**Pedestal-mounted painting robot arm**

**Who needs it and why**
- Builders of coating lines for window makers. They spray hanging frames with water-based paint, and hand spraying is slow and uneven.
- Volume: 60 a year.

**What it must do**
- Coat frames up to 3.6 m wide and 2.4 m high, with the lower edge 0.8 m above the floor. The frame plane is 2.3 m from the robot's vertical turning axis, and the nozzle 250 mm from the frame.
- Turn through 360°, to serve lines on both sides. The turn must end on a mechanical stop that holds at full speed and full load.
- Carry 20 kg including the spray head, centred up to 80 mm ahead of the tool flange.
- Turn at 150°/s or more on the three main axes, and 300°/s or more on the three wrist axes.
- Return to a taught point within 0.5 mm at the tool flange.
- Hold its position when power fails.
- Change between three colours, with a water flush, without dismantling the spray head.

**Limits**
- The pedestal with everything fixed to it, except the arm, fits within 1.1 x 1.1 m on the floor.
- Total mass is at most 1,200 kg.

**Surroundings**
- Overspray all shift, and wiping down with wet cloths. The booth is not an explosive zone.

**Must fit**
- Tool flange to ISO 9409-1-50-4-M6.
- Concrete floor with M16 anchors; it is not level.
- Compressed air at 6 bar, G1/2.
- A separate controller, which holds the servo amplifiers (400 V class).

**Maker**
- A special-machine builder with machining, sheet metal, welding, painting, assembly and electrical shops. It has regular suppliers of castings, forgings, plastics, rubber, gears, heat treatment and electronics.

---

**What the frame asks of the arm**

The gun's tip lies about 0.58 m ahead of the wrist centre and 0.22 m to one side when it sprays square to the frame. At a lower corner the wrist is therefore 2.3 − 0.25 − 0.58 = 1.47 m forward and up to 1.8 + 0.22 = 2.02 m sideways. That is 2.50 m from the turning axis. The load cases are the stretched arm with 20 kg, a hard start with the arm level or upright, and a crash into the end of the turn.

**1. One long arm on a pedestal**
- The shoulder stands 150 mm forward and 2,045 mm up, near the frame's mid-height of 2.0 m. The worst corner is then √(2.35² + 1.25²) = 2.66 m from it.
- Links of 1,150 mm and √(1,800² + 190²) = 1,810 mm give 2,960 mm, so the elbow never has to straighten.
- The same arm on the floor has its shoulder at 565 mm. The top corner would be √(2.35² + 2.64²) = 3.5 m away, out of reach.
- A 2 m arm on this pedestal covers a frame only 1.3 m wide. It would need a 2.3 m floor track, which overspray would foul.

**2. A wide, thin-walled pedestal**
- J2's peak of 7.8 kN m, with the arm's weight and thrust 150 mm ahead of J1, makes about 8.6 kN m (estimate).
- The column is 440 mm square with 8 mm walls: I = (440⁴ − 424⁴)/12 = 4.3 x 10⁸ mm⁴. Over 630 mm it tilts by 0.06 mrad, or 0.2 mm at 3.1 m. A 220 mm column would give 1.6 mm.
- The skirt spreads to 730 mm, and the feet stand 820 mm apart. The front feet are only 335 mm ahead of J1, so weight resists 9.6 x 0.335 = 3.2 kN m. The remaining 5.4 kN m pulls 6.6 kN on two anchors. A hard start with the arm upright also thrusts some 4.3 kN sideways, 2 m up, and raises the pull to about 17 kN (estimate). The anchors are essential. They pass through the hollow levelling feet.

**3. No balancer at the shoulder**
- I allow 135 kg for the upper arm, 55 for the elbow and 30 for forearm and wrist. The level, stretched arm then needs 9.81 x (20 x 3.14 + 30 x 2.3 + 55 x 1.2 + 135 x 0.55) = 2.7 kN m.
- A 5 kW motor and a 129:1 cycloidal reducer give 3.1 kN m continuously. A spring or counterweight would only add parts to keep clean.
- Base, turret and upper arm are iron, for stiffness. Elbow casing, forearm and wrist head are A356 aluminium. Forearm and wrist head are about 13 kg of castings; in iron they would add some 20 kg at 2.3 m, or 450 N m, which would use up J2's reserve.

**4. Torque and speed, axis by axis**

| Axis | Needed | Rated / peak | Speed |
|---|---|---|---|
| J1 | acceleration only | 1,960 / 4,900 N m | 175°/s |
| J2 | 2,700 N m | 3,100 / 7,800 | 175°/s |
| J3 | 9.81 x (20 x 2.0 + 30 x 1.15 + 55 x 0.05) = 760 N m | 1,170 / 2,940 | 180°/s |
| J4 | 35 N m, with J5 bent square | 110 / 260 | 350°/s |
| J5 | 20 x 9.81 x 0.18 = 35 N m | 60 / 130 | 360°/s |
| J6 | turns the spray head | 25 / 56 | 600°/s |

J1 to J3 turn on their cycloidal reducers' own main bearings. Round the J1 seat, from the stop's channel forward, the base's deck is 28 mm thick, to carry the moment out to the walls.

**5. A full turn needs a stop that moves**
- A fixed block would meet the turret's tooth about 10° early on each side, and leave some 340°. Here the tooth pushes a slider 44 mm along a channel, to the end of a slotted link 2° past 180°.
- The link has two 8 x 8 mm legs of stainless steel. In plain tension they yield at 128 mm² x 210 N/mm² = 27 kN, above the drive's 4,900 / 0.206 = 24 kN.
- The tooth pushes 10 to 30 mm above the legs' middle. Even at 10 mm, 24 kN tips the 152 mm long slider with 240 N m. Held down by the legs alone, it would lift them with 1.6 kN and bend them with some 1.6 x 240/8 = 48 N m; they yield at 2 x 8³/6 x 210 = 36 N m. The channel is therefore undercut to 56 mm, and its iron lips hold the slider's foot 1 mm below the legs, which only pull. The slider goes in from the channel's end, before the link.
- In a crash the legs stretch by up to 60 mm and take 3.5 kJ, at up to 74 kN. At 30 mm this tips the slider with 2.2 kN m. Its tail, under the lips, is then 128 mm from the floor's edge, which makes 17 kN, or some 60 N/mm² in the iron beside the channel (estimate). The slider's back bends with 17 x 0.061 = 1.0 kN m; in toughened 42CrMo4 it gives way at 2,150 mm³ x 750 N/mm² = 1.6 kN m. Link and slider are then replaced.

**6. Wrist motors in the wrist**
- Nested shafts through the forearm would keep the J5 and J6 motors at the elbow, but would fill the cable way. The two motors weigh 2.7 kg and cost J2 less than 80 N m.
- J4 drives a hollow spindle through three spur stages, 72.5:1, on two opposed taper roller bearings.
- J5's gearhead sits 147 mm behind its axis and drives through an idler. Eccentrics set both meshes to 0.03 mm of play. J4's centres are fixed, placed from two dowels.
- At the forearm's root, J3's full peak of 2,940 N m on a ring of at least 118/104 mm gives 46 N/mm². The tube is sized for stiffness and for an even 6.5 mm cast wall.

**7. Cables inside, paint hoses outside**
- The harness rises through J1's cable tube, which is 53 mm clear at its guards, enters the upper arm on the J2 axis, and passes through J3. At J1 to J3 the wires lie loose between two clamps, so each can twist alone.
- The wrist has its own harness, which unplugs in the elbow and runs through the J4 spindle. Power and encoder wires never share a plug.
- Lip seals, O-rings and gaskets close the arm. It is not purged, so it suits only a booth outside the explosive zones.
- Paint and air hoses are dressed outside on site, where they can be changed.

**8. Spray head and air**
- A five-way block near the gun takes three colours, water and purge air, so little paint is lost at a change.
- Two cabinets on the column hold the solenoid valves. The rear one carries the G1/2 filter regulator.

**How each family is made at 60 a year**
- Pedestal: S235 plate, laser- or flame-cut, folded and welded. The top plate is milled from 32 to 30 mm after welding and stress relief.
- Large housings: sand-cast with printed cores, with 3 mm of stock on the main machined faces. Sixty sets don't repay permanent moulds.
- Gears: 16MnCr5, turned, hobbed and case-hardened. The J4 and J5 teeth go out for grinding to ISO 1328 class 5.
- Shafts and flanges: turned. Tilting body, tool beam and gun arm: milled from block.
- Lids: laser-cut sheet on laser-cut gaskets.
- Bought: servomotors with brakes and absolute encoders, reducers, bearings, seals, connectors, valves, spray gun and paint regulator.

**Order of assembly and service**
1. Weld, machine and paint the pedestal; screw in the feet.
2. Join turret, J1 reducer, stop and base upside down; bolt the base to the pedestal with four M20 screws.
3. Add the J1 motor, J2 reducer and motor, then the upper arm.
4. Build the elbow on the bench and hang it on the arm.
5. Add the forearm, draw in the wrist's harness, then add the bench-built wrist.
6. Draw in and clamp the arm's harness; grease the joints; close the covers.
7. Fit spray head and cabinets; set the axes to their witness marks.

Grease plugs are all on the outside. At J1 to J3, new grease pushes the old through the reducer.

**Check against the brief**
- Frame envelope: met; 2.66 m needed, 2.96 m available.
- 360° turn: met, ±180°. Stop: met by calculation at the drive's peak, not shown in a crash, and still to be tested before release in both. The base's lips hold the slider down, so the link's legs carry the peak in plain tension, 24 of their 27 kN. At full speed the stretched, loaded arm brings 2.8 kJ and J1's rotor up to 7 x 0.05² x 360²/4 = 0.6 kJ, against the legs' 3.5; a motor still pushing adds 24 x 0.06 = 1.4 kJ. A stronger link, with slider and lips to match, must be worked out.
- 20 kg at 80 mm: met by calculation for a compact load, but missed with the spray head, which the 20 kg include. With this 6 kg spray head fitted, the wrist's inertia limit leaves no room for the other 14 kg. Even centred at the flange they add 14 x 0.1² = 0.14 kg m², which makes 1.01 against 0.88. With that load the controller must hold J4 and J5 to 0.88/1.01 = 87% of their acceleration or less, which costs cycle time; the exact value and the stop on the brakes have to be worked out before release. If the moving parts come out 14% heavier, J2 needs 2.96 of its 3.1 kN m.
- Speeds: met as rated; slowest main axis 175°/s, slowest wrist axis 350°/s. Lifting the stretched, loaded arm at 150°/s takes 2.7 x 2.62 = 7.1 kW at the joint, and more from J2's 5 kW motor, so only short strokes are possible there. The motor's heating over a painting cycle has to be worked out before release, then tested.
- 0.5 mm repeatability: to be tested. The spur gears of J4 and J5 have 5.8 and 5.3 minutes of arc of play, about 0.08 mm each way at the flange; J5's gearhead adds its own. One minute of arc at J1 or J2 makes 0.9 mm at 3.1 m, so their reducers' lost motion must be reckoned in too.
- Holding without power: met; the brakes hold 35 x 129 = 4.5 kN m at J2, 12 x 123 = 1.5 kN m at J3, and 96 N m or more at J4 and J5, against 2.7 kN m, 760 and 35 N m needed; J6's holds 60 N m.
- Three colours and flush: met in the spray head's valves; to be tested with the hoses fitted on site.
- Floor space: met, 930 x 985 mm including cabinets.
- Mass: met, 977 kg specified. Heavier castings could bring it to about 1,060 kg.
- Overspray and wet wiping: to be tested.
- Flange, air and separate controller: met, with four M6 on 50 mm, a G1/2 inlet and two sockets in the base.
- M16 anchors: they fit the feet's 17.5 mm bores. Their hold in the buyer's concrete, at about 17 kN on two, is still to be calculated.
- Uneven floor: met for small errors. Each foot lowers the plate by 3 mm, or raises it by 10 mm with 20 mm of thread still engaged. The feet don't swivel, so the buyer must be asked for the floor's slope, and shims or grout chosen to suit.

**Weak spots**
- The spray head weighs 6 kg but uses 0.87 of the wrist's 0.88 kg m² of inertia. Nothing can be added at its far end, yet 50 g of the site's hoses at 0.45 m already takes the last 0.01. This stays open: the gun arm must become shorter or lighter, or the buyer agree to a slower cycle, which he hasn't yet.
- With the head fitted, J5 is held to ±120° instead of ±140°, to clear the fork.
- J4 and J5 depend on an outside gear grinder.

design.py (build123d, millimetres) builds the pieces and their assembly, and ends with product, the parts list, where each made piece names the folder of its shop programs. Its other words: bodies: what moves as one, the first standing still; joins: how the copies of a body hold; joints: a tree, each at 0 in the pose drawn; stops: copies that meet at the end of a range; couples: gears, screws, belts and cables; followers: pushed along until they touch; order: each copy with the way it comes from, and how far; show: about six seconds of the product at work; stands: false if it is held, hung or bolted down; mounted: what a wall, door or bench holds; pushed: stays until it is moved on; yearly: how many are made in a year; spec: the ratings, loads, sizes and flows of such a product; drives: what moves each axis; tools: tool points with their payload; harnesses: wires and cables with their ends, holds and runs, cut to length; tolerances: datums, sizes and fits that matter, by piece. Part 1 of 6:

FILE: design.py
"""Six-axis long-reach painting robot on a pedestal, with its spray head."""
from collections import defaultdict, namedtuple
from contextlib import contextmanager
from itertools import groupby
from math import acos, atan2, cos, degrees, hypot, pi, radians, sin, sqrt, tan

from build123d import *


# Each link is drawn in its own frame: X forward, Y to the robot's left, Z up.
# A view names the two directions of a sketch and the direction along which its levels count.
View = namedtuple("View", "origin u v w")
O, X, Y, Z = Vector(0, 0, 0), Vector(1, 0, 0), Vector(0, 1, 0), Vector(0, 0, 1)
PLAN, SIDE, END = View(O, X, Y, Z), View(O, X, Z, Y), View(O, Y, Z, X)
MID = (0, 0)


def polar(r, angle, centre=MID):
    return (centre[0] + r * cos(radians(angle)), centre[1] + r * sin(radians(angle)))


def spot(view, point, level):
    return view.origin + view.u * point[0] + view.v * point[1] + view.w * level


def radial(centre, angle):
    """The view of a face that lies along a radius of a level joint: radius, Y, and the way the angle grows."""
    return View(spot(SIDE, centre, 0), spot(SIDE, polar(1, angle), 0), Y, spot(SIDE, polar(1, angle + 90), 0))


def circle_of(d, count, start=0, centre=MID):
    return [polar(d / 2, start + 360 * k / count, centre) for k in range(count)]


def rect(u0, u1, v0, v1):
    return [(u0, v0), (u1, v0), (u1, v1), (u0, v1)]


def square(side, centre=MID):
    return rect(centre[0] - side / 2, centre[0] + side / 2, centre[1] - side / 2, centre[1] + side / 2)


def mirrored(half):
    """An outline from its upper half."""
    return half + [(u, -v) for u, v in reversed(half) if v]


def moved_by(points, by):
    return [(u + by[0], v + by[1]) for u, v in points]


def grown(outline, by):
    """A convex outline moved outward."""
    corners, out = [Vector(*p) for p in outline], []
    hand = 1 if (corners[1] - corners[0]).cross(corners[2] - corners[1]).Z > 0 else -1
    for a, b, c in zip(corners[-1:] + corners, corners, corners[1:] + corners):
        m, n = (b - a).normalized().cross(Z), (c - b).normalized().cross(Z)
        p = b + (m + n) * (hand * by / (1 + m.dot(n)))
        out.append((p.X, p.Y))
    return out


def spaced(outline, pitch):
    """Screw places along an outline, one near each corner."""
    out = []
    for a, b in zip(outline, outline[1:] + outline):
        length = hypot(b[0] - a[0], b[1] - a[1])
        count = max(round(length / pitch), 1)
        out += [tuple(p + (q - p) * (k / count + 16 / length) for p, q in zip(a, b)) for k in range(count)]
    return out


# ---- Axes and pose
PEDESTAL_H = 1480
SHOULDER = (150, 565)
UPPER_ARM, ELBOW_OFFSET, FOREARM, WRIST = 1150, 190, 1800, 100
J2_POSE, J3_POSE, J5_POSE = -28, 47, -14
J1_RANGE, J2_RANGE, J4_RANGE, J5_RANGE, J6_RANGE = (-180, 180), (-90, 135), (-200, 200), (-140, 140), (-450, 450)
# The ranges are the bare arm's. The spray head would meet the fork at 124 degrees, so its tool data hold J5 within a limit that leaves 8 mm;
# the controller also keeps the head off pedestal and floor.
J5_HEAD_LIMIT = 120
J3_RANGE = (-205, 75)

# ---- Shop sizes
STOCK = 3  # on machined faces of castings
PILOT_PLAY, WIDE_PLAY = 0.04, 0.12  # come off the spigot: up to 115 across, and over
PRESS, RING_FIT = 0.02, 0.01  # interference of hubs and large bearings; of small bearings (k5, K7)
SLIP = 0.025  # play of a bearing's ring that is slid home by hand and kept by a medium retaining compound
PITCH = {3: 0.5, 4: 0.7, 5: 0.8, 6: 1, 8: 1.25, 10: 1.5, 12: 1.75, 16: 2, 20: 2.5}
CLEAR = {3: 3.4, 4: 4.5, 5: 5.5, 6: 6.6, 8: 9, 10: 11, 12: 13.5, 16: 17.5, 20: 24}
HEAD = {3: 5.5, 4: 7, 5: 8.5, 6: 10, 8: 13, 10: 16, 12: 18, 16: 24, 20: 30}  # ISO 4762
SOCKET = {3: 2.5, 4: 3, 5: 4, 6: 5, 8: 6, 10: 8, 12: 10, 16: 14, 20: 17}
Ring = namedtuple("Ring", "bore outside width")
WASHERS = {6: Ring(6.4, 12, 1.6), 8: Ring(8.4, 16, 1.6)}  # ISO 10673, 300 HV
LID_T, GASKET_T, GASKET_GAP = 3, 1, 0.8
SQUEEZED = 0.8  # of an O-ring's cord
CLINCH_NUTS = {4: Ring(5.4, 7.9, 2), 6: Ring(8.7, 11, 4)}  # self-clinching: the hole in the sheet, and the body
CLINCH_HOLE = CLINCH_NUTS[4].bore
BLEND = 4  # inside corners of castings
EDGE_BREAK = 0.5  # on the cut edges of pieces too large to tumble: plates get it from a grinder, milled faces from a chamfer mill
SPOT_FACE, SPOT_DEPTH = {6: 11, 12: 20}, 2  # DIN 974: cut seats for screw heads on a cast skin
THROW, ECCENTRIC_PLAY = 0.2, 0.02  # of the eccentrics that set the wrist gears' centres
MARK_D, MARK_DEPTH = 3, 0.8  # witness marks: the two of an axis stand side by side at its zero
# Grease goes in on the motor's side of each main reducer, and pushes the old grease through it to an outlet behind the carrier.
# Every plug is on the outside, and goes in with thread sealant.
# A port's thread runs from its mouth to its floor, and its drilled way on to its end.
Port = namedtuple("Port", "view at mouth floor end", defaults=[None])
GREASE_WAY, OUTLET_R = 8, 44

# ---- Pedestal
SKIRT_CENTRE, SKIRT_SIDE, COLUMN_SIDE, PEDESTAL_WALL, PEDESTAL_BEND = (-75, 0), 730, 440, 8, 12
FOOT_SPAN, LOBE_D, FOOT_PLATE_Z, FOOT_PLATE_T, DOUBLER_T = 820, 110, 55, 30, 20
FOOT_THREAD, FOOT_PITCH, FOOT_THREAD_L, FOOT_H, LOCK_RING_T = 30, 2, 47, FOOT_PLATE_Z + FOOT_PLATE_T, 14
KNEE_Z, DIAPHRAGM_T, TOP_SIDE, TOP_T, TOP_BLANK_T = 810, 10, 530, 30, 32
COLUMN_H = PEDESTAL_H - TOP_T - KNEE_Z - DIAPHRAGM_T
CABINET_W, CABINET_H, CABINET_D, CABINET_T, CABINET_Z, CABINET_LIP = 400, 610, 236, 2, 1140, 24
RAIL_W, RAIL_D, RAIL_WALL, RAIL_X = 40, 60, 6, 170
CABINET_SCREWS = rect(-RAIL_X, RAIL_X, -260, 260)
DOOR_SCREWS = [(x, y) for x in (-184, 184) for y in (-270, 0, 270)]
REGULATOR_AT, AIR_INLET = (50, 150), (40, 36)  # on the cabinet's side: height, depth
AIR_LINE, AIR_PORTS = (CABINET_W / 2 + 40, AIR_INLET[0]), (REGULATOR_AT[1] - 85, REGULATOR_AT[1] + 82)  # the regulator's outlet and inlet
PIPE_D, PIPE_PITCH, PIPE_DEPTH = 20.955, 1.814, 12  # ISO 228 G1/2
REGULATOR_SCREWS = [(REGULATOR_AT[0] + 62, REGULATOR_AT[1] + s) for s in (-70, -35)]
VALVE_SCREWS, CABINET_PORTS, PORT_HOLE = [(x, -60) for x in (-108, 108)], [(28 * k, 55) for k in range(-3, 4)], 16.5

# ---- Base
BASE_SIDE, BASE_FLANGE, BASE_WALL, DECK_UNDER, DECK_TOP, J1_SEAT = 530, 28, 14, 138, 158, 168
DECK_SOFFIT, DECK_RECESS = 130, 252  # the deck carries the arm's moment from the J1 seat to the walls; the carrier's screws sit in its recess
BASE_BOLTS = square(450)
PANEL_SEAT, PANEL_T = -345, 6
PANEL_X = PANEL_SEAT - GASKET_GAP
PANEL = [(-215, 0), (215, 0), (215, 125), (150, 195), (-150, 195), (-215, 125)]
PANEL_WINDOW = [(-190, 26), (190, 26), (190, 114), (138, 170), (-138, 170), (-190, 114)]
PANEL_SCREWS = [(s * y, z) for s in (-1, 1) for y, z in ((202, 13), (202, 118), (142, 182), (50, 182), (70, 13))]
Housing = namedtuple("Housing", "at cut holes")
POWER_SOCKET, CODER_SOCKET = Housing((-55, 110), (36, 86), (32, 103)), Housing((-130, 88), (36, 66), (32, 83))  # bulkhead housings, sizes 16B and 10B
BATTERY_AT, BATTERY_SIDE, BATTERY_HOLES = (128, 82), 76, 86
EARTH_AT, SOCKET_BACK = (-55, 42), PANEL_X + 13
EARTH_BLOCK_AT, EARTH_BLOCK_H, EARTH_BLOCK_SCREWS, EARTH_WAYS, EARTH_PITCH = (-93, 96), 22, [(0, -44), (0, 44)], 10, 7
BOARD_AT, BOARD_SIZE, BOARD_HOLES, BOARD_T, BOARD_STANDOFF = (22, 98), (84, 110), rect(-37, 37, -50, 50), 1.6, 10
SIDE_PLATE, SIDE_PLATE_SCREWS = rect(-105, 105, 6, 154), rect(-80, 80, 20, 143)
HAND_HOLE = rect(-62, 62, 40, 122)
FLOOR_OPENING, FLOOR_RECESS, FLOOR_SEAT, FLOOR_RIM, FLOOR_SCREWS = 310, 350, 8, 21, circle_of(330, 12, 15)
BASE_EARTH, BASE_EARTH_X, PEDESTAL_EARTH = (-120, 46), -250, (EARTH_AT[0], TOP_T / 2)
EYEBOLTS, TRANSPORT_SCREWS = mirrored([(-268, 110), (232, 148)]), [(-296, 42), (-296, 92)]  # M16 eyebolts or M12 fork brackets lift the folded arm
CORNER_POSTS, CORNER_POST_D = mirrored([(242, 158)]), 30  # they feed the front eyebolts' bosses as the iron freezes
POINTER_SCREWS, BASE_FIXTURE_HOLES = [(-322, y) for y in (-45, -15)], rect(-110, 110, 50, 110)
# The dog's tooth pushes the J1 stop's slider along its link, until it meets the link's end 2 degrees past the range. The link hooks over the far end of the channel.
# Its legs bear the drive's peak (24 kN) and yield at 27 kN. In a crash they stretch: 60 mm take 3.5 kJ at up to 74 kN, against the 2.8 kJ of the
# stretched arm with 20 kg at full speed. Link, slider and screws are then replaced.
DOG_HALF, DOG_BAR, DOG_FLANGE, DOG_FRONT, TOOTH_R, TOOTH_D, TOOTH_L, TOOTH_Z = 80, (204, 226), 20, 223, 206, 32, 44, 180
STOP_X, STOP_HALF, STOP_CHANNEL, STOP_FLOOR, STOP_SEAT, STOP_TOP, STOP_PLAY = -198, 120, 46, 159, 166, 175, 0.3
STOP_GROOVE, STOP_LIP = 56, 165  # the channel's undercut: its lips hold the slider down, so that the link's legs only pull
STOP_LINK_T, STOP_LEG, STOP_SLOT, STOP_BAR, STOP_EARS, STOP_TRAVEL, STOP_LUG, STOP_LUG_TOP = 8, 8, 28, 36, 84, 44, (24, 30), 200
STOP_SCREWS = mirrored([(STOP_X + x, STOP_HALF + 26) for x in (-33, 33)])
J1_DRAIN, DRAIN_STEP, DRAIN_END = Port(END, (20, 148), BASE_SIDE / 2, BASE_SIDE / 2 - 12), 145, 38

# ---- Motors, reducers and gears
Motor = namedtuple("Motor", "side flange pilot pcd screw body brake cap_d cap shaft reach seat key end_screw")
MAIN_MOTOR = Motor(174, 20, 114.3, 200, 12, 165, 45, 84, 45, 32, 59, 40, (10, 8, 36), 8)
ELBOW_MOTOR = Motor(130, 14, 110, 145, 8, 150, 40, 76, 40, 24, 54, 21, (8, 7, 16), 6)
ROLL_MOTOR = Motor(80, 8, 70, 90, 6, 112, 32, 66, 30, 9, 41, 13, (3, 3, 10), 3)
WRIST_MOTOR = Motor(60, 8, 50, 70, 4, 86, 24, 50, 24, 9, 22, 16, (3, 3, 10), 3)
Cycloid = namedtuple("Cycloid", "carrier nose nose_z outside flange_z seat pilot length bore")
J1_REDUCER = Cycloid(260, 290, 10, 350, 16, 102, 300, 108, 96)
J2_REDUCER = Cycloid(245, 284, 15, 325, 55, 95, 280, 113, 60)
J3_REDUCER = Cycloid(180, 204, 7, 250, 20, 60, 204, 66, 72)
# Backlash comes off each gear's tooth thickness. The gears of J1 and J3 lie ahead of their reducers; those of J4 and J5 are of ISO 1328 class 5, with 0.015 of runout.
# J4 has fixed centres, bored to 0.03: its meshes have 0.06, 0.08 and 0.13, and keep 0.01 when bores, runout and 20 K of cold all close them.
# J5's two meshes are set by eccentrics to 0.02 at their tightest spot, 0.03 in the mean. That is 5.8 and 5.3 minutes of arc, or 0.08 each way at the tool flange.
# Their flanks go out to a gear grinder after hardening
COARSE, FINE, GEAR_CLASS, GEAR_RUNOUT, BORE_POSITION = 0.1, 0.015, 5, 0.015, 0.03
Gear = namedtuple("Gear", "module teeth width backlash", defaults=[FINE])
J1_WHEEL, J1_PINION = Gear(2.5, 105, 22, COARSE), Gear(2.5, 31, 26, COARSE)
J3_WHEEL, J3_PINION = Gear(2, 77, 18, COARSE), Gear(2, 23, 22, COARSE)
J4_WHEEL, J4_SECOND, J4_LAY, J4_FIRST, J4_PINION = Gear(1.5, 79, 20, 0.03), Gear(1.5, 17, 24, 0.03), Gear(1, 71, 12, 0.04), Gear(1, 17, 18, 0.04), Gear(1, 19, 14, 0.09)
J5_WHEEL, J5_IDLER, J5_PINION = Gear(1.5, 52, 14), Gear(1.5, 59, 17.5), Gear(1.5, 26, 16)
J1_RATIO, J2_RATIO, J3_RATIO, J5_RATIO, J6_RATIO = 34.86, 129, 36.75, 40, 50
J1_PINION_HUB, INPUT_GEAR_TIP = 15, 29
CENTRE_GEAR_Z, CENTRE_GEAR_PLAY = 32, 0.5  # where a centre gear ends in its reducer, and its end play
B6818, B6813, B32012, B32010, B6907 = Ring(90, 115, 13), Ring(65, 85, 10), Ring(60, 95, 23), Ring(50, 80, 20), Ring(35, 55, 10)
B6206, B6303, B6201, B6000, J5_SHIM = Ring(30, 62, 16), Ring(17, 47, 14), Ring(12, 32, 10), Ring(10, 26, 8), Ring(35.1, 41, 0.5)
GEARHEAD_ECCENTRIC, IDLER_JOURNAL = Ring(50, 58, 20), 20
J1_SEAL, J3_SEAL, NOSE_SEAL, TAIL_SEAL, J5_SEAL = Ring(70, 85, 8), Ring(50, 62, 7), Ring(110, 130, 12), Ring(35, 47, 7), Ring(35, 42, 4)
Cord = namedtuple("Cord", "bore cord")
CARRIER_RING, V_RING = Cord(105, 3), Ring(62, 74, 7)
LAY_SEAT, GEARHEAD_SHAFT, LAY_KEY, GEARHEAD_KEY, SPINDLE_KEY = 14, 20, (5, 5, 12), (6, 6, 20), (14, 9, 50)  # DIN 6885 A


def centres(a, b):
    return a.module * (a.teeth + b.teeth) / 2


def motor_screws(motor, centre=MID):
    return circle_of(motor.pcd, 4, 45, centre)


# ---- Turret
TURRET_Z = J1_SEAT + J1_REDUCER.seat
TURRET_FLOOR, TURRET_TOP, TURRET_WALL, TURRET_ROOF, COVER_WALL = 342, 680, 10, 16, 5  # the roof feeds the rim from the J2 wall
RIM_LIP, RIM_T, COVER_LIP_T, RIM_SLOPE = 14, 14, 8, 55
TURRET_OUTLINE = [(-186, TURRET_FLOOR), (198, TURRET_FLOOR), (286, 472), (286, TURRET_TOP), (30, TURRET_TOP), (-212, 606), (-212, 412)]
TURRET_RIM = View(Vector(0, -272, TURRET_FLOOR), X, Vector(0, *polar(1, RIM_SLOPE)), Vector(0, *polar(1, RIM_SLOPE + 90)))
TURRET_MOUTH = [(x, (z - TURRET_FLOOR) / sin(radians(RIM_SLOPE))) for x, z in TURRET_OUTLINE]
J1_MOTOR_ANGLE, J1_MOTOR_Z, J1_WHEEL_Z, J1_ROOM_TOP = 242, 368, 310, 338
J1_MOTOR_AT = polar(centres(J1_WHEEL, J1_PINION), J1_MOTOR_ANGLE)
J1_CASE_SCREWS = circle_of(324, 16, J1_MOTOR_ANGLE + 11.25)[1:-1]
J1_CARRIER_SCREWS, J1_WHEEL_SCREWS, J1_TUBE_SCREWS = circle_of(200, 9), circle_of(116, 6), circle_of(88, 4, 45)
J1_TUBE_TOP, TUBE_FLANGE = 366, 6
J2_WALL, J2_MOTOR_Y = 55, -12
J2_CASE_SCREWS = circle_of(304, 16, 11.25)
DUCT_END, DUCT_TOP = 266, 412
DUCT = [(-214, 22), (-130, DUCT_END + STOCK), (-20, DUCT_END + STOCK), (-104, 22)]
DUCT_LID = [(-196, 72), (-139, 238), (-32, 238), (-89, 72)]
DUCT_LID_SCREWS = [(x + s, y) for x, y in ((-183, 84), (-159, 155), (-134, 226)) for s in (0, 89)]
DUCT_SCREWS = rect(-120, -30, 351, 402)
HATCH, HATCH_SCREWS = rect(-200, -95, 436, 566), rect(-191, -104, 445, 557)
BUFFER_R, BUFFER_Y, BUFFER_H, LUG_ANGLES, LUG_Y = 230, 85, 20, (64, 74), 62
BUFFER_ANGLES = (LUG_ANGLES[0] - J2_RANGE[1] - 1, LUG_ANGLES[1] - J2_RANGE[0] + 1)
DOG_SCREWS, DOG_PINS = mirrored([(174, 95), (197, 55)]), mirrored([(187, 75)])
WALL_ANGLES = (-5, 28, 72, 105)
WALL_BOSSES = [polar(180, a, SHOULDER) for a in WALL_ANGLES]
J1_MARK, J1_MARK_Z, POINTER_TIP, J2_MARK_ANGLE = (-226, -30), 285, -237, 125
CABLE_ARM = [(-132, 340), (50, 340), (205, 500), (205, 584), (174, 619), (120, 619), (-132, 420)]
CABLE_ARM_TOP, CABLE_COVER_TOP, CABLE_BORE = 300, 328, 64
TURRET_COVER_SCREWS = spaced(grown(TURRET_MOUTH, RIM_LIP / 2), 105)
CABLE_ARM_SCREWS = spaced(grown(CABLE_ARM, -6.5), 130)[1:-1] + [(-100, 346.5), (-125.5, 380)]
TURRET_GREASE = [Port(SIDE, (-80, 312), -208, -182), Port(radial(SHOULDER, -45), (0, 28), 191, 179, 121)]

# ---- Upper arm: rows of height, half width, inner and outer face
ARM_SEAT = J2_WALL + J2_REDUCER.seat
ARM_ROWS = [(50, 160, 128, 211), (140, 133, 117, 214), (230, 110, 115, 228), (320, 96, 115, 237), (410, 89, 116, 238), (500, 86, 117, 237), (590, 84, 118, 236),
            (680, 83, 118, 235), (770, 82, 118, 235), (860, 83, 118, 235), (950, 88, 118, 236), (1040, 98, 118, 236), (1130, 103, 120, 236)]
ARM_WALL, ARM_EDGE, HUB_D, HUB_FACE, HUB_WEB, ARM_SPINE, ARM_BOSS = 10, 22, 350, 215, 172, 254, 263
HUB_GROUPS = (15, 165, 270)
HUB_M16 = [polar(78, a + s) for a in HUB_GROUPS for s in (-13, 13)]
HUB_M12 = [polar(107, a + s) for a in HUB_GROUPS for s in (-21, -7, 7, 21)]
ARM_HATCH, ARM_HATCH_SCREWS = rect(-48, 48, 125, 285), rect(-39, 39, 135, 275)
ELBOW = (0, UPPER_ARM)
ARM_EARTH, ARM_EARTH_Y = (-16, 245), 196
HEAD_D, HEAD_WEB, HEAD_FACE, J3_TUBE_L = 216, 158, 240, 150
HEAD_LID_SCREWS = [polar(99, a, ELBOW) for a in (0, 60, 120, 180)] + [(x, UPPER_ARM - 112) for x in (-76, 76)]
ARM_GREASE = [Port(radial(MID, 232.5), (0, 232), 62, 52, OUTLET_R - 1), Port(radial(ELBOW, 0), (0, 149), 111, 99, OUTLET_R - 1)]

# ---- Elbow
CASING_FACE, CASING_LEFT, CASING_FRONT, CASING_TOP, CASING_WALL = 78, 68, 120, 315, 8
J3_SEAT = CASING_FACE + J3_REDUCER.seat
CASING_OUTLINE = [(-60, -42), (116, -42), (116, CASING_TOP), (-60, CASING_TOP), (-120, 255), (-120, 40)]
CASING_RIM = View(Vector(0, -95, 0), Vector(*polar(1, -45), 0), Z, Vector(*polar(1, -135), 0))
CASING_MOUTH = [(x * sqrt(2), z) for x, z in [(-60, -42), (116, -42), (116, 150), (72, CASING_TOP), (-60, CASING_TOP), (-120, 255), (-120, 40)]]
J3_MOTOR_AT, J3_MOTOR_Y, J3_WHEEL_Y, J3_ROOM = (0, centres(J3_WHEEL, J3_PINION)), 2, 56, 32
J3_CASE_SCREWS, J3_CARRIER_SCREWS, J3_WHEEL_SCREWS, J3_TUBE_SCREWS = circle_of(230, 10), circle_of(140, 8, 22.5), circle_of(86, 6), circle_of(66, 4, 45)
J3_BUFFER_R, J3_BUFFER_Y, J3_BUFFER_H, J3_STOP_ANGLES = 162, 100, 12, (-63, -117)
J3_BUFFER_ANGLES = (J3_STOP_ANGLES[0] + J3_RANGE[1] + 1, J3_STOP_ANGLES[1] + J3_RANGE[0] + 359)
ROLL_AXIS, GEAR_CASE = (0, ELBOW_OFFSET), (-30, ELBOW_OFFSET)
SECOND_AT = polar(centres(J4_WHEEL, J4_SECOND), 217, ROLL_AXIS)
FIRST_AT = polar(centres(J4_LAY, J4_FIRST), 127, SECOND_AT)
J4_MOTOR_AT, J4_MOTOR_X = polar(centres(J4_LAY, J4_PINION), 90, FIRST_AT), 98
CASING_SEATS, NOSE_SEATS = [(FIRST_AT, B6000), (SECOND_AT, B6201)], [(FIRST_AT, B6000), (SECOND_AT, B6303)]
NOSE_SCREWS = [polar(113, a, GEAR_CASE) for a in (52, *[group + s for group in (115, 218, 295) for s in (-10, 0, 10)])]
NOSE_DOWEL_ANGLES = (82, 250)
NOSE_DOWELS = [polar(113, a, GEAR_CASE) for a in NOSE_DOWEL_ANGLES]
CASING_COVER_SCREWS = spaced(grown(CASING_MOUTH, RIM_LIP / 2), 120)
J3_GREASE, CASING_BOSS = [Port(END, (42, -18), 132, 120, 76)], (-35, 40)
J4_GREASE, J3_MARK_ANGLE = [Port(END, polar(80, a, GEAR_CASE), 200, 180) for a in (150, 200)], J3_STOP_ANGLES[0] - 5
NOSE_FLANGE, NOSE_ROOM, NOSE_END = 14, 186, 290
SPLASH_RING, SPLASH_SCREWS = Ring(162, 177, 10), circle_of(169.5, 6)
FIRST_WHEEL_X, SECOND_WHEEL_X, J4_WHEEL_X, REAR_BEARING_X, FRONT_BEARING_X, LAY_KEY_AT = 127, 143, 160, 188, 251, 5.5
J4_HUB_X, SPINDLE_KEY_X = 134, 162.5
SPINDLE_TAIL, SPINDLE_END, SPINDLE_BORE, SPINDLE_SEAT, LOCKNUT = 96, 296, 25, 45, Ring(40, 58, 9)

# ---- Forearm and wrist
ROOT_RING, ROOT_D, ROOT_SPIGOT, COLLAR_X, COLLAR_D, COLLAR_SPIGOT = (293, 313), 160, 120, 1215, 138, 96
DIAGONALS, ROOT_SEAT, COLLAR_SEAT, SEAT_STOCK, SEAT_CUTTER = (45, 135, 225, 315), ROOT_RING[1] + 12, COLLAR_X - 16, 2, 63
DIAGONAL_VIEWS = [View(O, X, spot(END, polar(1, a), 0), spot(END, polar(1, a + 90), 0)) for a in DIAGONALS]
ROOT_SCREWS = [polar(71, a + s) for a in DIAGONALS for s in (-14.5, 0, 14.5)]
COLLAR_SCREWS = [polar(62, a + s) for a in DIAGONALS for s in (-7, 7)]
ROOT_SCALLOP, COLLAR_SCALLOP, COLLAR_FLAT = (60, 28), (50, 16), 47  # a scallop's distance from the axis, and its straight length
SPINDLE_SCREWS, ROOT_PIN, COLLAR_PIN = circle_of(88, 12), (0, -70), (0, -59)
GUIDE_TUBE, GUIDE_WALL, GUIDE_START, GUIDE_SOCKET, BULKHEAD, BULKHEAD_X, GLAND_PITCH = 24, 2, SPINDLE_TAIL - 4, 14, Ring(20, 84, 10), COLLAR_X - 8, 1.5
FOREARM_WALL = 6.5  # thin and even, so that the tube freezes before its flanges
Pad = namedtuple("Pad", "outline top holes")
FOREARM_PADS = [Pad(rect(430, 610, -20, 20), 67, [(446, 0), (594, 0)]), Pad(rect(975, 995, -27, 27), 63, [(985, y) for y in (-18, 0, 18)])]
WRIST_TIES, TIE_PLATE_SCREWS, TIE_PLATE_T, TIE_STANDOFF, SPACER = [(-223, 19), (-128, 15)], [(-14, -16), (14, -16)], 2, 10, Ring(4.3, 8, 2)
TIE_PLATE = [(-231, 8), (-169, 8), (-169, -26), (-119, -26), (-119, 30), (-231, 30)]
NECK_X, NECK_D, FORK_GAP, FORK_ROOT = COLLAR_X - FOREARM, 102, 48, -100
NECK_PAD_X, NECK_PAD_Y = NECK_X + 36, -57
GEAR_FACE, GEAR_FLOOR, CABLE_FACE, GEAR_Y, GEARHEAD_Y, GEARHEAD_BACK = -86, -63, 70, -65, -42, 62
GEAR_CHEEK = mirrored([(-228, 24), (-170, 62), (-70, 62), (28, 55), (56, 24)])
GEAR_POCKET = mirrored([(-186, 30), (-160, 50), (-70, 50), (22, 44), (44, 19)])
GEAR_COVER_SCREWS = mirrored([(-219, 20), (-168, 55.5), (-112, 56), (-52, 55), (24, 49), (50, 20)])
CABLE_CHEEK = mirrored([(-268, 30), (-248, 49), (-105, 49), (18, 42), (42, 18)])
CABLE_COVER_SCREWS = mirrored([(-250, 38), (-180, 43), (-112, 43)])
FOAM_T = 3  # the cable cover stands on spacers, and its soft gasket asks only 0.05 N/mm2 of the nose, which has no screws
IDLER_AT = (-centres(J5_WHEEL, J5_IDLER), 0)
GEARHEAD_AT = (IDLER_AT[0] - centres(J5_IDLER, J5_PINION), 0)
IDLER_SEAT, GEARHEAD_SEAT = (IDLER_AT[0], THROW), (GEARHEAD_AT[0], -THROW)
GEARHEAD_SIDE, GEARHEAD_NECK, GEARHEAD_GRIP, GEARHEAD_SCREWS = 64, 25, 24, circle_of(70, 4, 45)
J5_WHEEL_SCREWS, J5_WHEEL_PINS, TRUNNION_SCREWS = circle_of(23, 4, 45), circle_of(23, 2), circle_of(27, 4, 45)
J5_SEAL_Y, J5_BEARING_Y = FORK_GAP + 1.5, FORK_GAP + 6
J5_GREASE, J5_GREASE_WAY = [(-204, 0), (32, 0)], rect(-213, -170, -9, 9)  # inlet behind the pinion, outlet over the front of the wheel
J5_PINION_Z, J5_PINION_HUB, IDLER_FOOT, IDLER_SHOULDER, IDLER_LIP = GEARHEAD_Y - GEAR_Y - 1, 10, 36, 2.5, 1.5
GEARHEAD_KEY_Z, GEARHEAD_REAR = J5_PINION_Z + 3, GEARHEAD_Y - GEARHEAD_SIDE / 2
BODY_HALF, BODY_REAR, BODY_FRONT, BODY_BOTTOM, BODY_TOP, J6_MOTOR_X = 46, -78, 48, -54, 44, 40
TRUNNION_SEAT, BODY_POCKET = BODY_HALF - 2, rect(BODY_REAR + 5, J6_MOTOR_X - 4, -33, 33)
BODY_LID_SCREWS, J6_UNIT_SCREWS, FLANGE_SCREWS = rect(-60, 24, -39.5, 39.5), square(72), circle_of(42, 8, 22.5)
GROMMET, GROMMET_Y, LEAD_X, LEAD_Y, LEAD_GROOVE = Ring(4.9, 19.5, 8), 51, 25, 34.5, 10
FLANGE_T, FLANGE_RECESS, TOOL_SCREWS, TOOL_DOWEL = 12, 31.5, circle_of(50, 4, 45), (0, 25)  # ISO 9409-1-50-4-M6

# ---- Spray head
ADAPTER_D, ADAPTER_L, ADAPTER_BORE, ADAPTER_FLOOR, CAP_X, CAP_SEAT, CONE_L = 104, 150, 80, 12, 100, 46, 25
CONE_SCREWS, BEAM_SCREWS, CAP_SCREWS = circle_of(90, 4, 45), [(0, -20), (0, 20)], [(-20, 0), (20, 0)]
BEAM_END, BEAM_HALF, BEAM_TOP, POST_T = 345, 25, 32, 12
POST = [(222, -20), (252, -20), (256, 50), (276, 128), (276, 134), (226, 134), (220, 122)]
POST_SCREWS = [(237, -8), (237, 18)]
GUN_ARM_Z, GUN_ARM_HALF, GUN_X, GUN_Z, GUN_TILT = (134, 182), BEAM_HALF + POST_T, 372, 158, 8
GUN_ARM_SCREWS = rect(244, 266, -31, 31)
PAINT_X, GUN_SCREWS, VALVE_BLOCK_SCREWS = 312, [(-27, GUN_Z), (27, GUN_Z)], [(-14, -20), (14, 20)]
AIR_WAYS, AIR_FACE, GUN_ARM_REAR, PAINT_SPIGOT, PAINT_GROOVE_Z = [(-13, GUN_Z), (13, GUN_Z), (0, GUN_Z + 13)], 302, 236, 12, 112
GUN_PORTS = AIR_WAYS + [(0, GUN_Z)]
COLOUR_VALVES = [BEAM_END + 12 + 16 * k for k in range(5)]  # three colours, then flushing water and purge air at the far end of the paint way
PORT_RING, STUD_RING, SPIGOT_RING = Cord(7, 1.5), Cord(18, 2), Cord(9.6, 1.5)  # O-rings
LINK = [(338, 168), (366, 172), (412, 104), (408, 88), (386, 88), (338, 142)]
LINK_T, LINK_SCREWS, PIN_AT, PIN_SCREWS = 6, [(347, 145), (350, 161)], (398, 100), [(-8, 0), (3, 0)]

# ---- Cushioned harness clamps on both sides of each main joint
# The link, the place of the screw, the face that it stands on and the way that this looks, the direction of the loop, and its bore
Clamp = namedtuple("Clamp", "body at level way turn bore view", defaults=[SIDE])
STANDOFF_L, CLAMP_WALL, CLAMP_TAB, ELBOW_BOSS_Y, PLUG_REST, PLUG_TILT = 35, 3, 2, 6, (6, 217), 27
CLAMPS = {"base": Clamp("frame", (-132, 82), 15, -1, 270, 24), "J1 foot": Clamp("frame", (23, 108), 15, -1, 180, 24), "J1 head": Clamp("turret", (23, 545), -14, -1, 180, 24),
          "turret": Clamp("turret", (-95, 610), 30, -1, 280, 18), "duct": Clamp("turret", (-126, 154), 364, 1, -18, 18, PLAN), "cable arm": Clamp("turret", (-10, 446), 286, 1, 310, 18),
          "arm foot": Clamp("upper arm", (-14, 205), ARM_EARTH_Y, 1, 0, 18), "arm head": Clamp("upper arm", (-14, UPPER_ARM - 74), HEAD_WEB + STANDOFF_L, 1, 0, 18),
          "elbow": Clamp("elbow", (-66, 204), ELBOW_BOSS_Y - STANDOFF_L, -1, 180, 18),
          "wrist plugs": Clamp("elbow", (-61, 228), 9, -1, 70, 12), "J4": Clamp("elbow", (78, ELBOW_OFFSET - 17), 9, -1, 90, 12)}


# ---- Features. They work on the open BuildPart; those that a machine cuts are listed in CUTS for its program.
CUTS, WAITING = [], []


@contextmanager
def in_groups():
    """Within it, features that follow each other in one mode are joined to the part together: a large casting builds much faster so."""
    WAITING.append([])
    yield
    for mode, group in groupby(WAITING.pop(), key=lambda entry: entry[1]):
        add([solid for shape, _ in group for solid in shape.solids()], mode=mode)


def feature(operation, *sizes, mode, **more):
    if WAITING:
        WAITING[-1].append((operation(*sizes, mode=Mode.PRIVATE, **more), mode))
    else:
        operation(*sizes, mode=mode, **more)


def sketch_plane(view, level):
    return Plane(spot(view, MID, level), x_dir=view.u, z_dir=view.u.cross(view.v))


def seat(view, point, level, way=1, turn=0):
    """A place on a face: its z runs along the view (way 1) or against it (way -1)."""
    return Location(Plane(spot(view, point, level), x_dir=spot(view, polar(1, turn), 0) - view.origin, z_dir=view.w * way))


def outline_at(view, outline, level, r=0):
    with BuildSketch(sketch_plane(view, level)) as sketch:
        Polygon(*outline, align=None)
        if r:
            fillet(sketch.vertices(), r)
    return sketch.sketch


def slab(view, outline, a, b, r=0, mode=Mode.ADD):
    feature(extrude, outline_at(view, outline, min(a, b), r), abs(b - a), dir=view.w, mode=mode)


def hollow(view, outline, a, b, r=0):
    slab(view, outline, a, b, r, Mode.SUBTRACT)


def pocket(view, outline, mouth, floor, r, mode=Mode.SUBTRACT):
    """A cast hollow whose floor blends into its walls."""
    with BuildPart(mode=Mode.PRIVATE) as core:
        extrude(outline_at(view, outline, min(mouth, floor), r), abs(mouth - floor), dir=view.w)
        round_edges(core, view, floor, BLEND)
    feature(add, core.part, mode=mode)


def boss(view, points, d, a, b, mode=Mode.ADD):
    with BuildSketch(sketch_plane(view, min(a, b))) as sketch:
        with Locations(*points):
            Circle(d / 2)
    feature(extrude, sketch.sketch, abs(b - a), dir=view.w, mode=mode)


def cored(view, points, d, a, b):
    boss(view, points, d, a, b, Mode.SUBTRACT)


def spun(profile, places=(Location(),), mode=Mode.ADD):
    """Revolves a profile of (diameter, z) at each place; a third number rounds that corner."""
    section = Face(Wire.make_polygon([(d / 2, 0, z) for d, z, *_ in profile]))
    for d, z, r in (corner for corner in profile if len(corner) == 3):
        section = section.fillet_2d(r, [section.vertices().sort_by_distance((d / 2, 0, z))[0]])
    body = Solid.revolve(section, 360, Axis.Z)
    feature(add, [body.moved(p) for p in places], mode=mode)


def round_cut(kind, view, points, d, mouth, floor, profile, **more):
    way = 1 if mouth > floor else -1
    spun([(0, 0), *profile], [seat(view, p, mouth, way) for p in points], Mode.SUBTRACT)
    CUTS.append(dict(kind=kind, at=[spot(view, p, mouth) for p in points], up=view.w * way, d=d, depth=abs(mouth - floor), **more))


def drilled(view, points, d, mouth, floor, kind="drill"):
    depth = abs(mouth - floor)
    round_cut(kind, view, points, d, mouth, floor, [(d, 0), (d, -depth), (0, -depth - d / 2 * tan(radians(20)))])


def reamed(view, points, d, mouth, floor):
    depth, pilot = abs(mouth - floor), d - 0.2
    round_cut("ream", view, points, d, mouth, floor, [(d, 0), (d, -depth), (pilot, -depth), (pilot, -depth - 1), (0, -depth - 1 - pilot / 2 * tan(radians(20)))])


def tapped(view, points, d, mouth, floor, pitch=None):
    pitch, depth = pitch or PITCH[d], abs(mouth - floor)
    core, end = d - pitch, depth + 2 * pitch
    round_cut("tap", view, points, d, mouth, floor, [(d, 0), (d, -depth), (core, -depth), (core, -end), (0, -end - core / 2 * tan(radians(20)))], pitch=pitch)


def bored(view, points, d, mouth, floor, lead=0):
    """A flat-bottomed bore; one that fits has a lead-in chamfer."""
    depth = abs(mouth - floor)
    round_cut("bore", view, points, d, mouth, floor, [*([(d + 2 * lead, 0)] if lead else []), (d, -lead), (d, -depth), (0, -depth)], lead=lead)


def spot_faced(view, points, size, skin, inward):
    bored(view, points, SPOT_FACE[size], skin, skin + inward * SPOT_DEPTH)


def ring_seat(view, points, ring, face, inward):
    """A counterbore in which the mating face squeezes an O-ring."""
    bored(view, points, ring.bore + 2 * ring.cord, face, face + inward * SQUEEZED * ring.cord)


def port_boss(port, length):
    boss(port.view, [port.at], 22, port.mouth - length, port.mouth)


def grease_ports(ports):
    for view, at, mouth, floor, end in ports:
        if end:
            drilled(view, [at], GREASE_WAY, mouth, end)
        tapped(view, [at], 10, mouth, floor, 1)


def witness_mark(view, at, face, inward=-1):
    drilled(view, [at], MARK_D, face, face + inward * MARK_DEPTH)


def clamp_thread(name, standoff=0):
    clamp = CLAMPS[name]
    face = clamp.level - clamp.way * standoff
    tapped(clamp.view, [clamp.at], 6, face, face - clamp.way * 12)


def faced(view, outline, level, top, r=0):
    """Mills all that stands inside the outline down to the level."""
    hollow(view, outline, level, top, r)
    CUTS.append(dict(kind="face", region=outline_at(view, outline, level, r), up=view.w * (1 if top > level else -1), depth=abs(top - level), corner=r))


def turned(start, outside, inside=(), edge=0.5):
    """A stepped round body along z. Steps are (diameter, z at which it ends); outer corners are chamfered."""
    def chain(steps):
        return [Vector(d / 2, z) for (d, end), begin in zip(steps, [start] + [z for _, z in steps]) for z in (begin, end)]
    corners, profile = chain(outside) + chain(inside or [(0, outside[-1][1])])[::-1], []
    for a, b, c in zip(corners[-1:] + corners, corners, corners[1:] + corners):
        if edge and b.X and (b - a).cross(c - b).Z > 0 and min((b - a).length, (c - b).length) > 1.5 * edge:
            profile += [b + (a - b).normalized() * edge, b + (c - b).normalized() * edge]
        else:
            profile.append(b)
    lathed([(2 * p.X, p.Y) for p in profile])


def lathed(profile):
    revolve(outline_at(SIDE, [(d / 2, z) for d, z in profile], 0), Axis.Z)
    CUTS.append(dict(kind="turn", profile=profile))


def involute_teeth(gear, z0):
    """Cuts 20 degree teeth into the blank; a tooth stands on +x."""
    m, n = gear.module, gear.teeth
    pitch_r, pressure = m * n / 2, radians(20)
    base, root, out = pitch_r * cos(pressure), pitch_r - 1.25 * m, pitch_r + 1.3 * m

    def flank(r, side):
        roll = acos(min(base / r, 1))
        return polar(r, 180 / n + side * degrees(pi / (2 * n) + gear.backlash / (m * n) - tan(pressure) + pressure + tan(roll) - roll))
    low = max(base, root)
    with BuildSketch(Plane.XY.offset(z0)) as gap:
        with BuildLine():
            for side in (-1, 1):
                ThreePointArc(flank(low, side), flank(pitch_r, side), flank(out, side))
                if low > root:
                    Line(flank(root, side), flank(low, side))
            for r in (root, out):
                Line(flank(r, -1), flank(r, 1))
        make_face()
    cutter = extrude(gap.sketch, gear.width, dir=Z, mode=Mode.PRIVATE)
    with PolarLocations(0, n):
        add(cutter, mode=Mode.SUBTRACT, clean=False)
    CUTS.append(dict(kind="teeth", gear=gear, start=z0))


def key_depth(key):
    return round(0.6 * key[1], 1)


def keyway(key, bore, z0, z1):
    top = bore / 2 - key_depth(key) + key[1] + 0.2
    hollow(PLAN, rect(0, top, -key[0] / 2, key[0] / 2), z0, z1)
    CUTS.append(dict(kind="keyway", width=key[0], top=top, span=(z0, z1)))


def keyseat(key, shaft, z):
    floor = shaft / 2 - key_depth(key)
    with BuildSketch(sketch_plane(END, floor)) as sketch:
        with Locations((0, z)):
            SlotOverall(key[2], key[0], rotation=90)
    extrude(sketch.sketch, key_depth(key) + 0.1, mode=Mode.SUBTRACT)
    CUTS.append(dict(kind="keyseat", key=key, at=[Vector(floor, 0, z)], up=X, depth=key_depth(key)))


def faceted(facets, inside, inset=0, r=0):
    """The convex body round a point between planes through three corners each, with rounded edges."""
    body = Solid.make_box(2000, 2000, 2000, Plane(Vector(inside) - Vector(1000, 1000, 1000)))
    for a, b, c in ([Vector(p) for p in facet] for facet in facets):
        out = (b - a).cross(c - a).normalized()
        out *= 1 if out.dot(a - Vector(inside)) > 0 else -1
        body = body.split(Plane(a - out * inset, z_dir=out), Keep.BOTTOM)
    return body.fillet(r, body.edges()) if r else body


def trim(view, level):
    """Takes off all that lies beyond the level."""
    hollow(view, square(3000), level, level + 1500)


def round_edges(part, view, level, r):
    fillet([e for e in part.edges() if all(abs((e @ t - view.origin).dot(view.w) - level) < 1e-4 for t in (0, 0.4, 1))], r)


def break_edges(part, *levels):
    """Chamfers the cut edges of a level plate, on its faces at these heights."""
    chamfer([e for z in levels for e in part.edges().filter_by_position(Axis.Z, z - 0.01, z + 0.01)], EDGE_BREAK)


def broken_rim(plate, outside):
    """A plate that is too large to tumble, with the edge round its outer face chamfered."""
    with BuildPart() as part:
        add(plate)
        chamfer(part.faces().sort_by(Axis(O, outside))[-1].outer_wire().edges(), EDGE_BREAK)
    return part.part


def bent(view, line, t, r, a, b):
    """A strip of sheet: its outside follows the line, and its thickness lies to the left."""
    corners = [Vector(*p) for p in line]
    ways = [Z.cross((q - p).normalized()) for p, q in zip(corners, corners[1:])]
    inner = [p + (m + n) * (t / (1 + m.dot(n))) for p, m, n in zip(corners, ways[:1] + ways, ways + ways[-1:])]
    with BuildSketch(sketch_plane(view, a)) as sketch:
        Polygon(*corners, *inner[::-1], align=None)
        for k in range(1, len(line) - 1):
            left = ways[k - 1].cross(ways[k]).Z > 0
            for p, radius in ((corners[k], r + t * left), (inner[k], r + t * (not left))):
                fillet(sketch.vertices().sort_by_distance(p)[0], radius)
    extrude(sketch.sketch, b - a, dir=view.w)


def lid(view, outline, level, way, screws, size, r=6, t=LID_T):
    with BuildPart() as part:
        slab(view, outline, level, level + way * t, r)
        cored(view, screws, CLEAR[size], level, level + way * t)
    return part.part


def gasket(view, outline, opening, level, way, screws, size, r=6):
    blank = lid(view, outline, level, way, screws, size, r, GASKET_T)
    with BuildPart() as part:
        add(blank)
        hollow(view, opening, level, level + way * GASKET_T, 11)
    return part.part


def rounded_loft(view, rows, mode=Mode.ADD, ruled=False):
    """A smooth body through rounded rectangles: level, u0, u1, v0, v1, corner radius."""
    feature(loft, [outline_at(view, rect(*row[1:5]), row[0], row[5]).face() for row in rows], ruled=ruled, mode=mode)


# ---- Pedestal
def foot_plate_blank():
    with BuildPart() as part:
        with BuildSketch() as sketch:
            Rectangle(FOOT_SPAN, FOOT_SPAN)
            with Locations(*square(FOOT_SPAN)):
                Circle(LOBE_D / 2)
            fillet([v for v in sketch.vertices() if abs(max(abs(v.X), abs(v.Y)) - FOOT_SPAN / 2) < 0.01], 60)
            RectangleRounded(560, 560, 60, mode=Mode.SUBTRACT)
        extrude(amount=FOOT_PLATE_T)
    return part.part


def make_foot_plate():
    blank = foot_plate_blank()
    with BuildPart() as part:
        add(blank)
        break_edges(part, 0, FOOT_PLATE_T)
        tapped(PLAN, square(FOOT_SPAN), FOOT_THREAD, FOOT_PLATE_T, -5, FOOT_PITCH)
    return part.part


def doubler_blank():
    arm = [(FOOT_SPAN / 2 + 20, -290), (FOOT_SPAN / 2 + 20, 290), (FOOT_SPAN / 2 - 10, 345), (345, 345), (345, FOOT_SPAN / 2 - 10)]
    with BuildPart() as part:
        slab(PLAN, [polar(hypot(*p), degrees(atan2(p[1], p[0])) + a) for a in (0, 90, 180, 270) for p in arm], 0, DOUBLER_T, 20)
        hollow(PLAN, square(660), 0, DOUBLER_T, 20)
    return part.part


def make_doubler():
    blank = doubler_blank()
    with BuildPart() as part:
        add(blank)
        break_edges(part, 0, DOUBLER_T)
    return part.part


def outward(wall):
    return (wall[1] - wall[0]).cross(wall[3] - wall[0]).normalized()


def skirt_walls(first):
    """A half's two walls and the one beyond. Walls count right, front, left, rear; each is its outer face: two lower corners, then two upper."""
    low = [Vector(x, y, FOOT_PLATE_Z + FOOT_PLATE_T) for x, y in square(SKIRT_SIDE, SKIRT_CENTRE)] * 2
    high = [Vector(x, y, KNEE_Z) for x, y in square(COLUMN_SIDE)] * 2
    return [[low[k], low[k + 1], high[k + 1], high[k]] for k in range(first, first + 3)]


FRONT_WALLS, REAR_WALLS = skirt_walls(0), skirt_walls(2)


def skirt_half(walls, broken=True):
    """Two walls and the fold between them."""
    a, b, beyond = map(list, walls)
    angle, ridge, outer = outward(a).get_angle(outward(b)), (a[2] - a[1]).normalized(), PEDESTAL_BEND + PEDESTAL_WALL
    fold, butt = outer * tan(radians(angle / 2)), PEDESTAL_WALL / outward(b).cross(outward(beyond)).length
    for wall, start, end in ((a, 0, fold), (b, fold, butt)):
        along, lift = (wall[1] - wall[0]).normalized(), PEDESTAL_WALL * outward(wall).Z
        for foot, top, back in ((0, 3, start), (1, 2, -end)):
            edge = (wall[top] - wall[foot]).normalized()
            shift = along * (back / along.cross(edge).length)
            wall[foot], wall[top] = wall[foot] + shift + edge * (lift / edge.Z), wall[top] + shift
    foot, top, inward = a[1] + ridge * (max((b[0] - a[1]).dot(ridge), 0) + 1), a[2] + ridge * (min((b[3] - a[2]).dot(ridge), 0) - 1), outward(a) * -PEDESTAL_WALL
    with BuildPart() as part:
        add(Solid.revolve(Face(Wire.make_polygon([foot, top, top + inward, foot + inward])), angle, Axis(foot - outward(a) * outer, ridge)))
        for wall, at_fold in ((a, a[1:3]), (b, b[::3])):
            skin = Face(Wire.make_polygon(wall))
            plate = Solid.extrude(skin, outward(wall) * -PEDESTAL_WALL)
            cut_edges = [plate.edges().sort_by_distance(e.center())[0] for e in skin.edges().sort_by_distance(sum(at_fold, O) / 2)[1:]]
            add(plate.chamfer(EDGE_BREAK, None, cut_edges) if broken else plate)
    return part.part


def make_front_skirt():
    return skirt_half(FRONT_WALLS)


def make_rear_skirt():
    return skirt_half(REAR_WALLS)


def make_diaphragm():
    with BuildPart() as part:
        slab(PLAN, square(COLUMN_SIDE), 0, DIAPHRAGM_T)
        fillet([e for e in part.edges().filter_by(Axis.Z) if e.center().X * e.center().Y < 0], PEDESTAL_BEND + PEDESTAL_WALL)
        cored(PLAN, [MID], 260, 0, DIAPHRAGM_T)
    return part.part


def column_half_blank():
    half = COLUMN_SIDE / 2
    with BuildPart() as part:
        bent(PLAN, [(-half, -half), (half, -half), (half, half - PEDESTAL_WALL)], PEDESTAL_WALL, PEDESTAL_BEND, 0, COLUMN_H)
    return part.part


def make_column_half():
    blank = column_half_blank()
    with BuildPart() as part:
        add(blank)
        chamfer(part.edges().filter_by(Axis.Z).sort_by_distance((-COLUMN_SIDE / 2, -COLUMN_SIDE / 2, 0))[0], EDGE_BREAK)  # the column's outer corner
    return part.part


def top_plate_blank():
    with BuildPart() as part:
        slab(PLAN, square(TOP_SIDE), 0, TOP_BLANK_T, 20)
        cored(PLAN, [MID], 260, 0, TOP_BLANK_T)
    return part.part


def make_top_plate():
    blank = top_plate_blank()
    with BuildPart() as part:
        add(blank)
        faced(PLAN, square(900), TOP_T, TOP_BLANK_T)  # after welding
        break_edges(part, 0, TOP_T)
        tapped(PLAN, BASE_BOLTS, 20, TOP_T, -6)  # eyebolts in these lift the bare pedestal
        tapped(END, [PEDESTAL_EARTH], 6, -TOP_SIDE / 2, 18 - TOP_SIDE / 2)
        drilled(PLAN, rect(-70, 70, -150, 150), 8, TOP_T, -4)  # fixture holes
    return part.part


def make_levelling_foot():
    neck = FOOT_PLATE_Z - LOCK_RING_T - 7
    with BuildPart() as part:
        turned(0, [(LOBE_D, 28), (70, neck), (FOOT_THREAD, FOOT_H)], [(CLEAR[16], FOOT_H)], 1.5)
    return part.part

def make_lock_ring():
    with BuildPart() as part:
        turned(0, [(84, LOCK_RING_T)], [(FOOT_THREAD, LOCK_RING_T)], 1)
        for view in (SIDE, END):
            for side in (-1, 1):
                drilled(view, [(0, LOCK_RING_T / 2)], 6, side * 42, side * 32)  # for a pin spanner
    return part.part


def cabinet_rail_blank():
    with BuildPart() as part:
        section = rect(-RAIL_W / 2, RAIL_W / 2, -RAIL_D, 0)
        slab(SIDE, section, -CABINET_H / 2, CABINET_H / 2, 2 * RAIL_WALL)
        hollow(SIDE, grown(section, -RAIL_WALL), -CABINET_H / 2, CABINET_H / 2, RAIL_WALL)
    return part.part


def make_cabinet_rail():
    blank = cabinet_rail_blank()
    with BuildPart() as part:
        add(blank)
        ends = part.edges().group_by(Axis.Y)
        chamfer(ends[0] + ends[-1], EDGE_BREAK)
        tapped(PLAN, [(0, y) for x, y in CABINET_SCREWS if x > 0], 6, 0, -RAIL_WALL - 9)
    return part.part


def make_cabinet_shell(ports=False):
    half = CABINET_W / 2
    with BuildPart() as part:
        bent(SIDE, [(CABINET_LIP - half, CABINET_D), (-half, CABINET_D), (-half, 0), (half, 0), (half, CABINET_D), (half - CABINET_LIP, CABINET_D)],
             CABINET_T, CABINET_T, CABINET_T - CABINET_H / 2, CABINET_H / 2 - CABINET_T)
        cored(PLAN, CABINET_SCREWS, CLEAR[6], 0, CABINET_T)
        cored(PLAN, DOOR_SCREWS, CLINCH_HOLE, CABINET_D - CABINET_T, CABINET_D)
        cored(PLAN, VALVE_SCREWS, CLINCH_HOLE, 0, CABINET_T)
        if ports:
            cored(END, [AIR_INLET], PORT_HOLE, half - CABINET_T, half)
            cored(END, REGULATOR_SCREWS, CLINCH_HOLE, half - CABINET_T, half)
    return part.part


def make_air_cabinet_shell():
    return make_cabinet_shell(ports=True)


def cabinet_top_blank():
    with BuildPart() as part:
        slab(SIDE, rect(-CABINET_W / 2, CABINET_W / 2, 0, CABINET_D), -CABINET_T / 2, CABINET_T / 2, 2 * CABINET_T)
    return part.part


def cabinet_floor_blank():
    blank = cabinet_top_blank()
    with BuildPart() as part:
        add(blank)
        cored(SIDE, CABINET_PORTS, PORT_HOLE, -CABINET_T, CABINET_T)
    return part.part


def make_cabinet_top():
    return broken_rim(cabinet_top_blank(), Y)


def make_cabinet_floor():
    return broken_rim(cabinet_floor_blank(), -Y)


def cabinet_door_blank():
    t, x, y = CABINET_T, CABINET_W / 2 + 1, CABINET_H / 2 + 1
    with BuildPart() as part:
        for view, across, along in ((SIDE, x + 2 * t, y), (END, y + 2 * t, x)):
            bent(view, [(across, t - CABINET_LIP), (across, t), (-across, t), (-across, t - CABINET_LIP)], t, t, 1 - along, along - 1)
        cored(PLAN, DOOR_SCREWS, 5.5, 0, t)
    return part.part


def make_cabinet_door():
    blank = cabinet_door_blank()
    with BuildPart() as part:
        add(blank)
        lips = [part.faces().sort_by(axis)[end] for axis in (Axis.X, Axis.Y) for end in (0, -1)]
        chamfer([lip.edges().sort_by(Axis.Z)[0] for lip in lips], EDGE_BREAK)
    return part.part


# ---- Base
def stop_strip(width, half_length):
    return rect(STOP_X - width / 2, STOP_X + width / 2, -half_length, half_length)


def base_casting():
    half = BASE_SIDE / 2
    plan = mirrored([(PANEL_SEAT + 20, 215), (-272, 215), (-262, 165), (-165, 165), (-150, 225), (-112, 240), (-112, half), (112, half), (112, 240), (150, 225), (172, 182), (half, 182)])
    room = mirrored([(PANEL_SEAT + 20, 138), (-150, 138), (-96, 226), (-96, half - BASE_WALL), (96, half - BASE_WALL), (96, 226), (160, 166), (half - BASE_WALL, 166)])
    with BuildPart() as part, in_groups():
        slab(PLAN, plan, -STOCK, DECK_TOP, 6)
        for side in (-1, 1):
            hollow(END, [(side * 215, 125), (side * 150, 195), (side * 230, 195), (side * 230, 125)], PANEL_SEAT, -255)
        slab(PLAN, square(BASE_SIDE), -STOCK, BASE_FLANGE + 2, 20)
        slab(END, [(y, z or -STOCK) for y, z in PANEL], PANEL_SEAT - STOCK, -272)
        slab(SIDE, [(-280, 150), (-280, 195), (-252, 195), (-250, 150)], -150, 150, 6)
        for length, top in ((STOP_HALF + STOCK, STOP_TOP), (STOP_HALF + STOP_BAR, STOP_SEAT + STOCK)):  # the stop's pad
            slab(PLAN, rect(-256, STOP_X + STOP_CHANNEL, -length, length), DECK_TOP - 2, top)
        hollow(PLAN, stop_strip(STOP_CHANNEL - 2 * STOCK, 170), STOP_FLOOR + STOCK, STOP_TOP)
        boss(PLAN, [MID], 290, DECK_UNDER, J1_SEAT + 4 + STOCK)
        pocket(PLAN, room, 26, DECK_SOFFIT, 10)
        pocket(PLAN, mirrored([room[0], (STOP_X, room[0][1])]), 26, DECK_UNDER + 4, 10)  # headroom for the panel's wires
        hollow(PLAN, [(max(x, -245), y) for x, y in room], FLOOR_SEAT, 30, 10)
        boss(PLAN, [MID], FLOOR_RECESS + 16, 0, FLOOR_RIM)
        cored(PLAN, [MID], FLOOR_RECESS - 2 * STOCK, -STOCK, FLOOR_SEAT - STOCK)
        cored(PLAN, [MID], FLOOR_OPENING, 0, FLOOR_RIM)
        hollow(END, PANEL_WINDOW, PANEL_SEAT - STOCK, -286, 10)
        boss(PLAN, [at for at in EYEBOLTS if at[0] > 0], 46, 116, DECK_TOP - 2)
        boss(PLAN, CORNER_POSTS, CORNER_POST_D, 0, DECK_UNDER)
        slab(END, rect(-142, BASE_EARTH[0] + 12, 4, BASE_EARTH[1] + 12), BASE_EARTH_X, BASE_EARTH_X + 26, 3)
        cored(PLAN, [MID], DECK_RECESS - 2 * STOCK, DECK_SOFFIT, DECK_UNDER - STOCK)
        cored(PLAN, [MID], J1_SEAL.bore - 2 * STOCK, 100, 200)
        hollow(SIDE, HAND_HOLE, -half, half, 12)
    return part.part
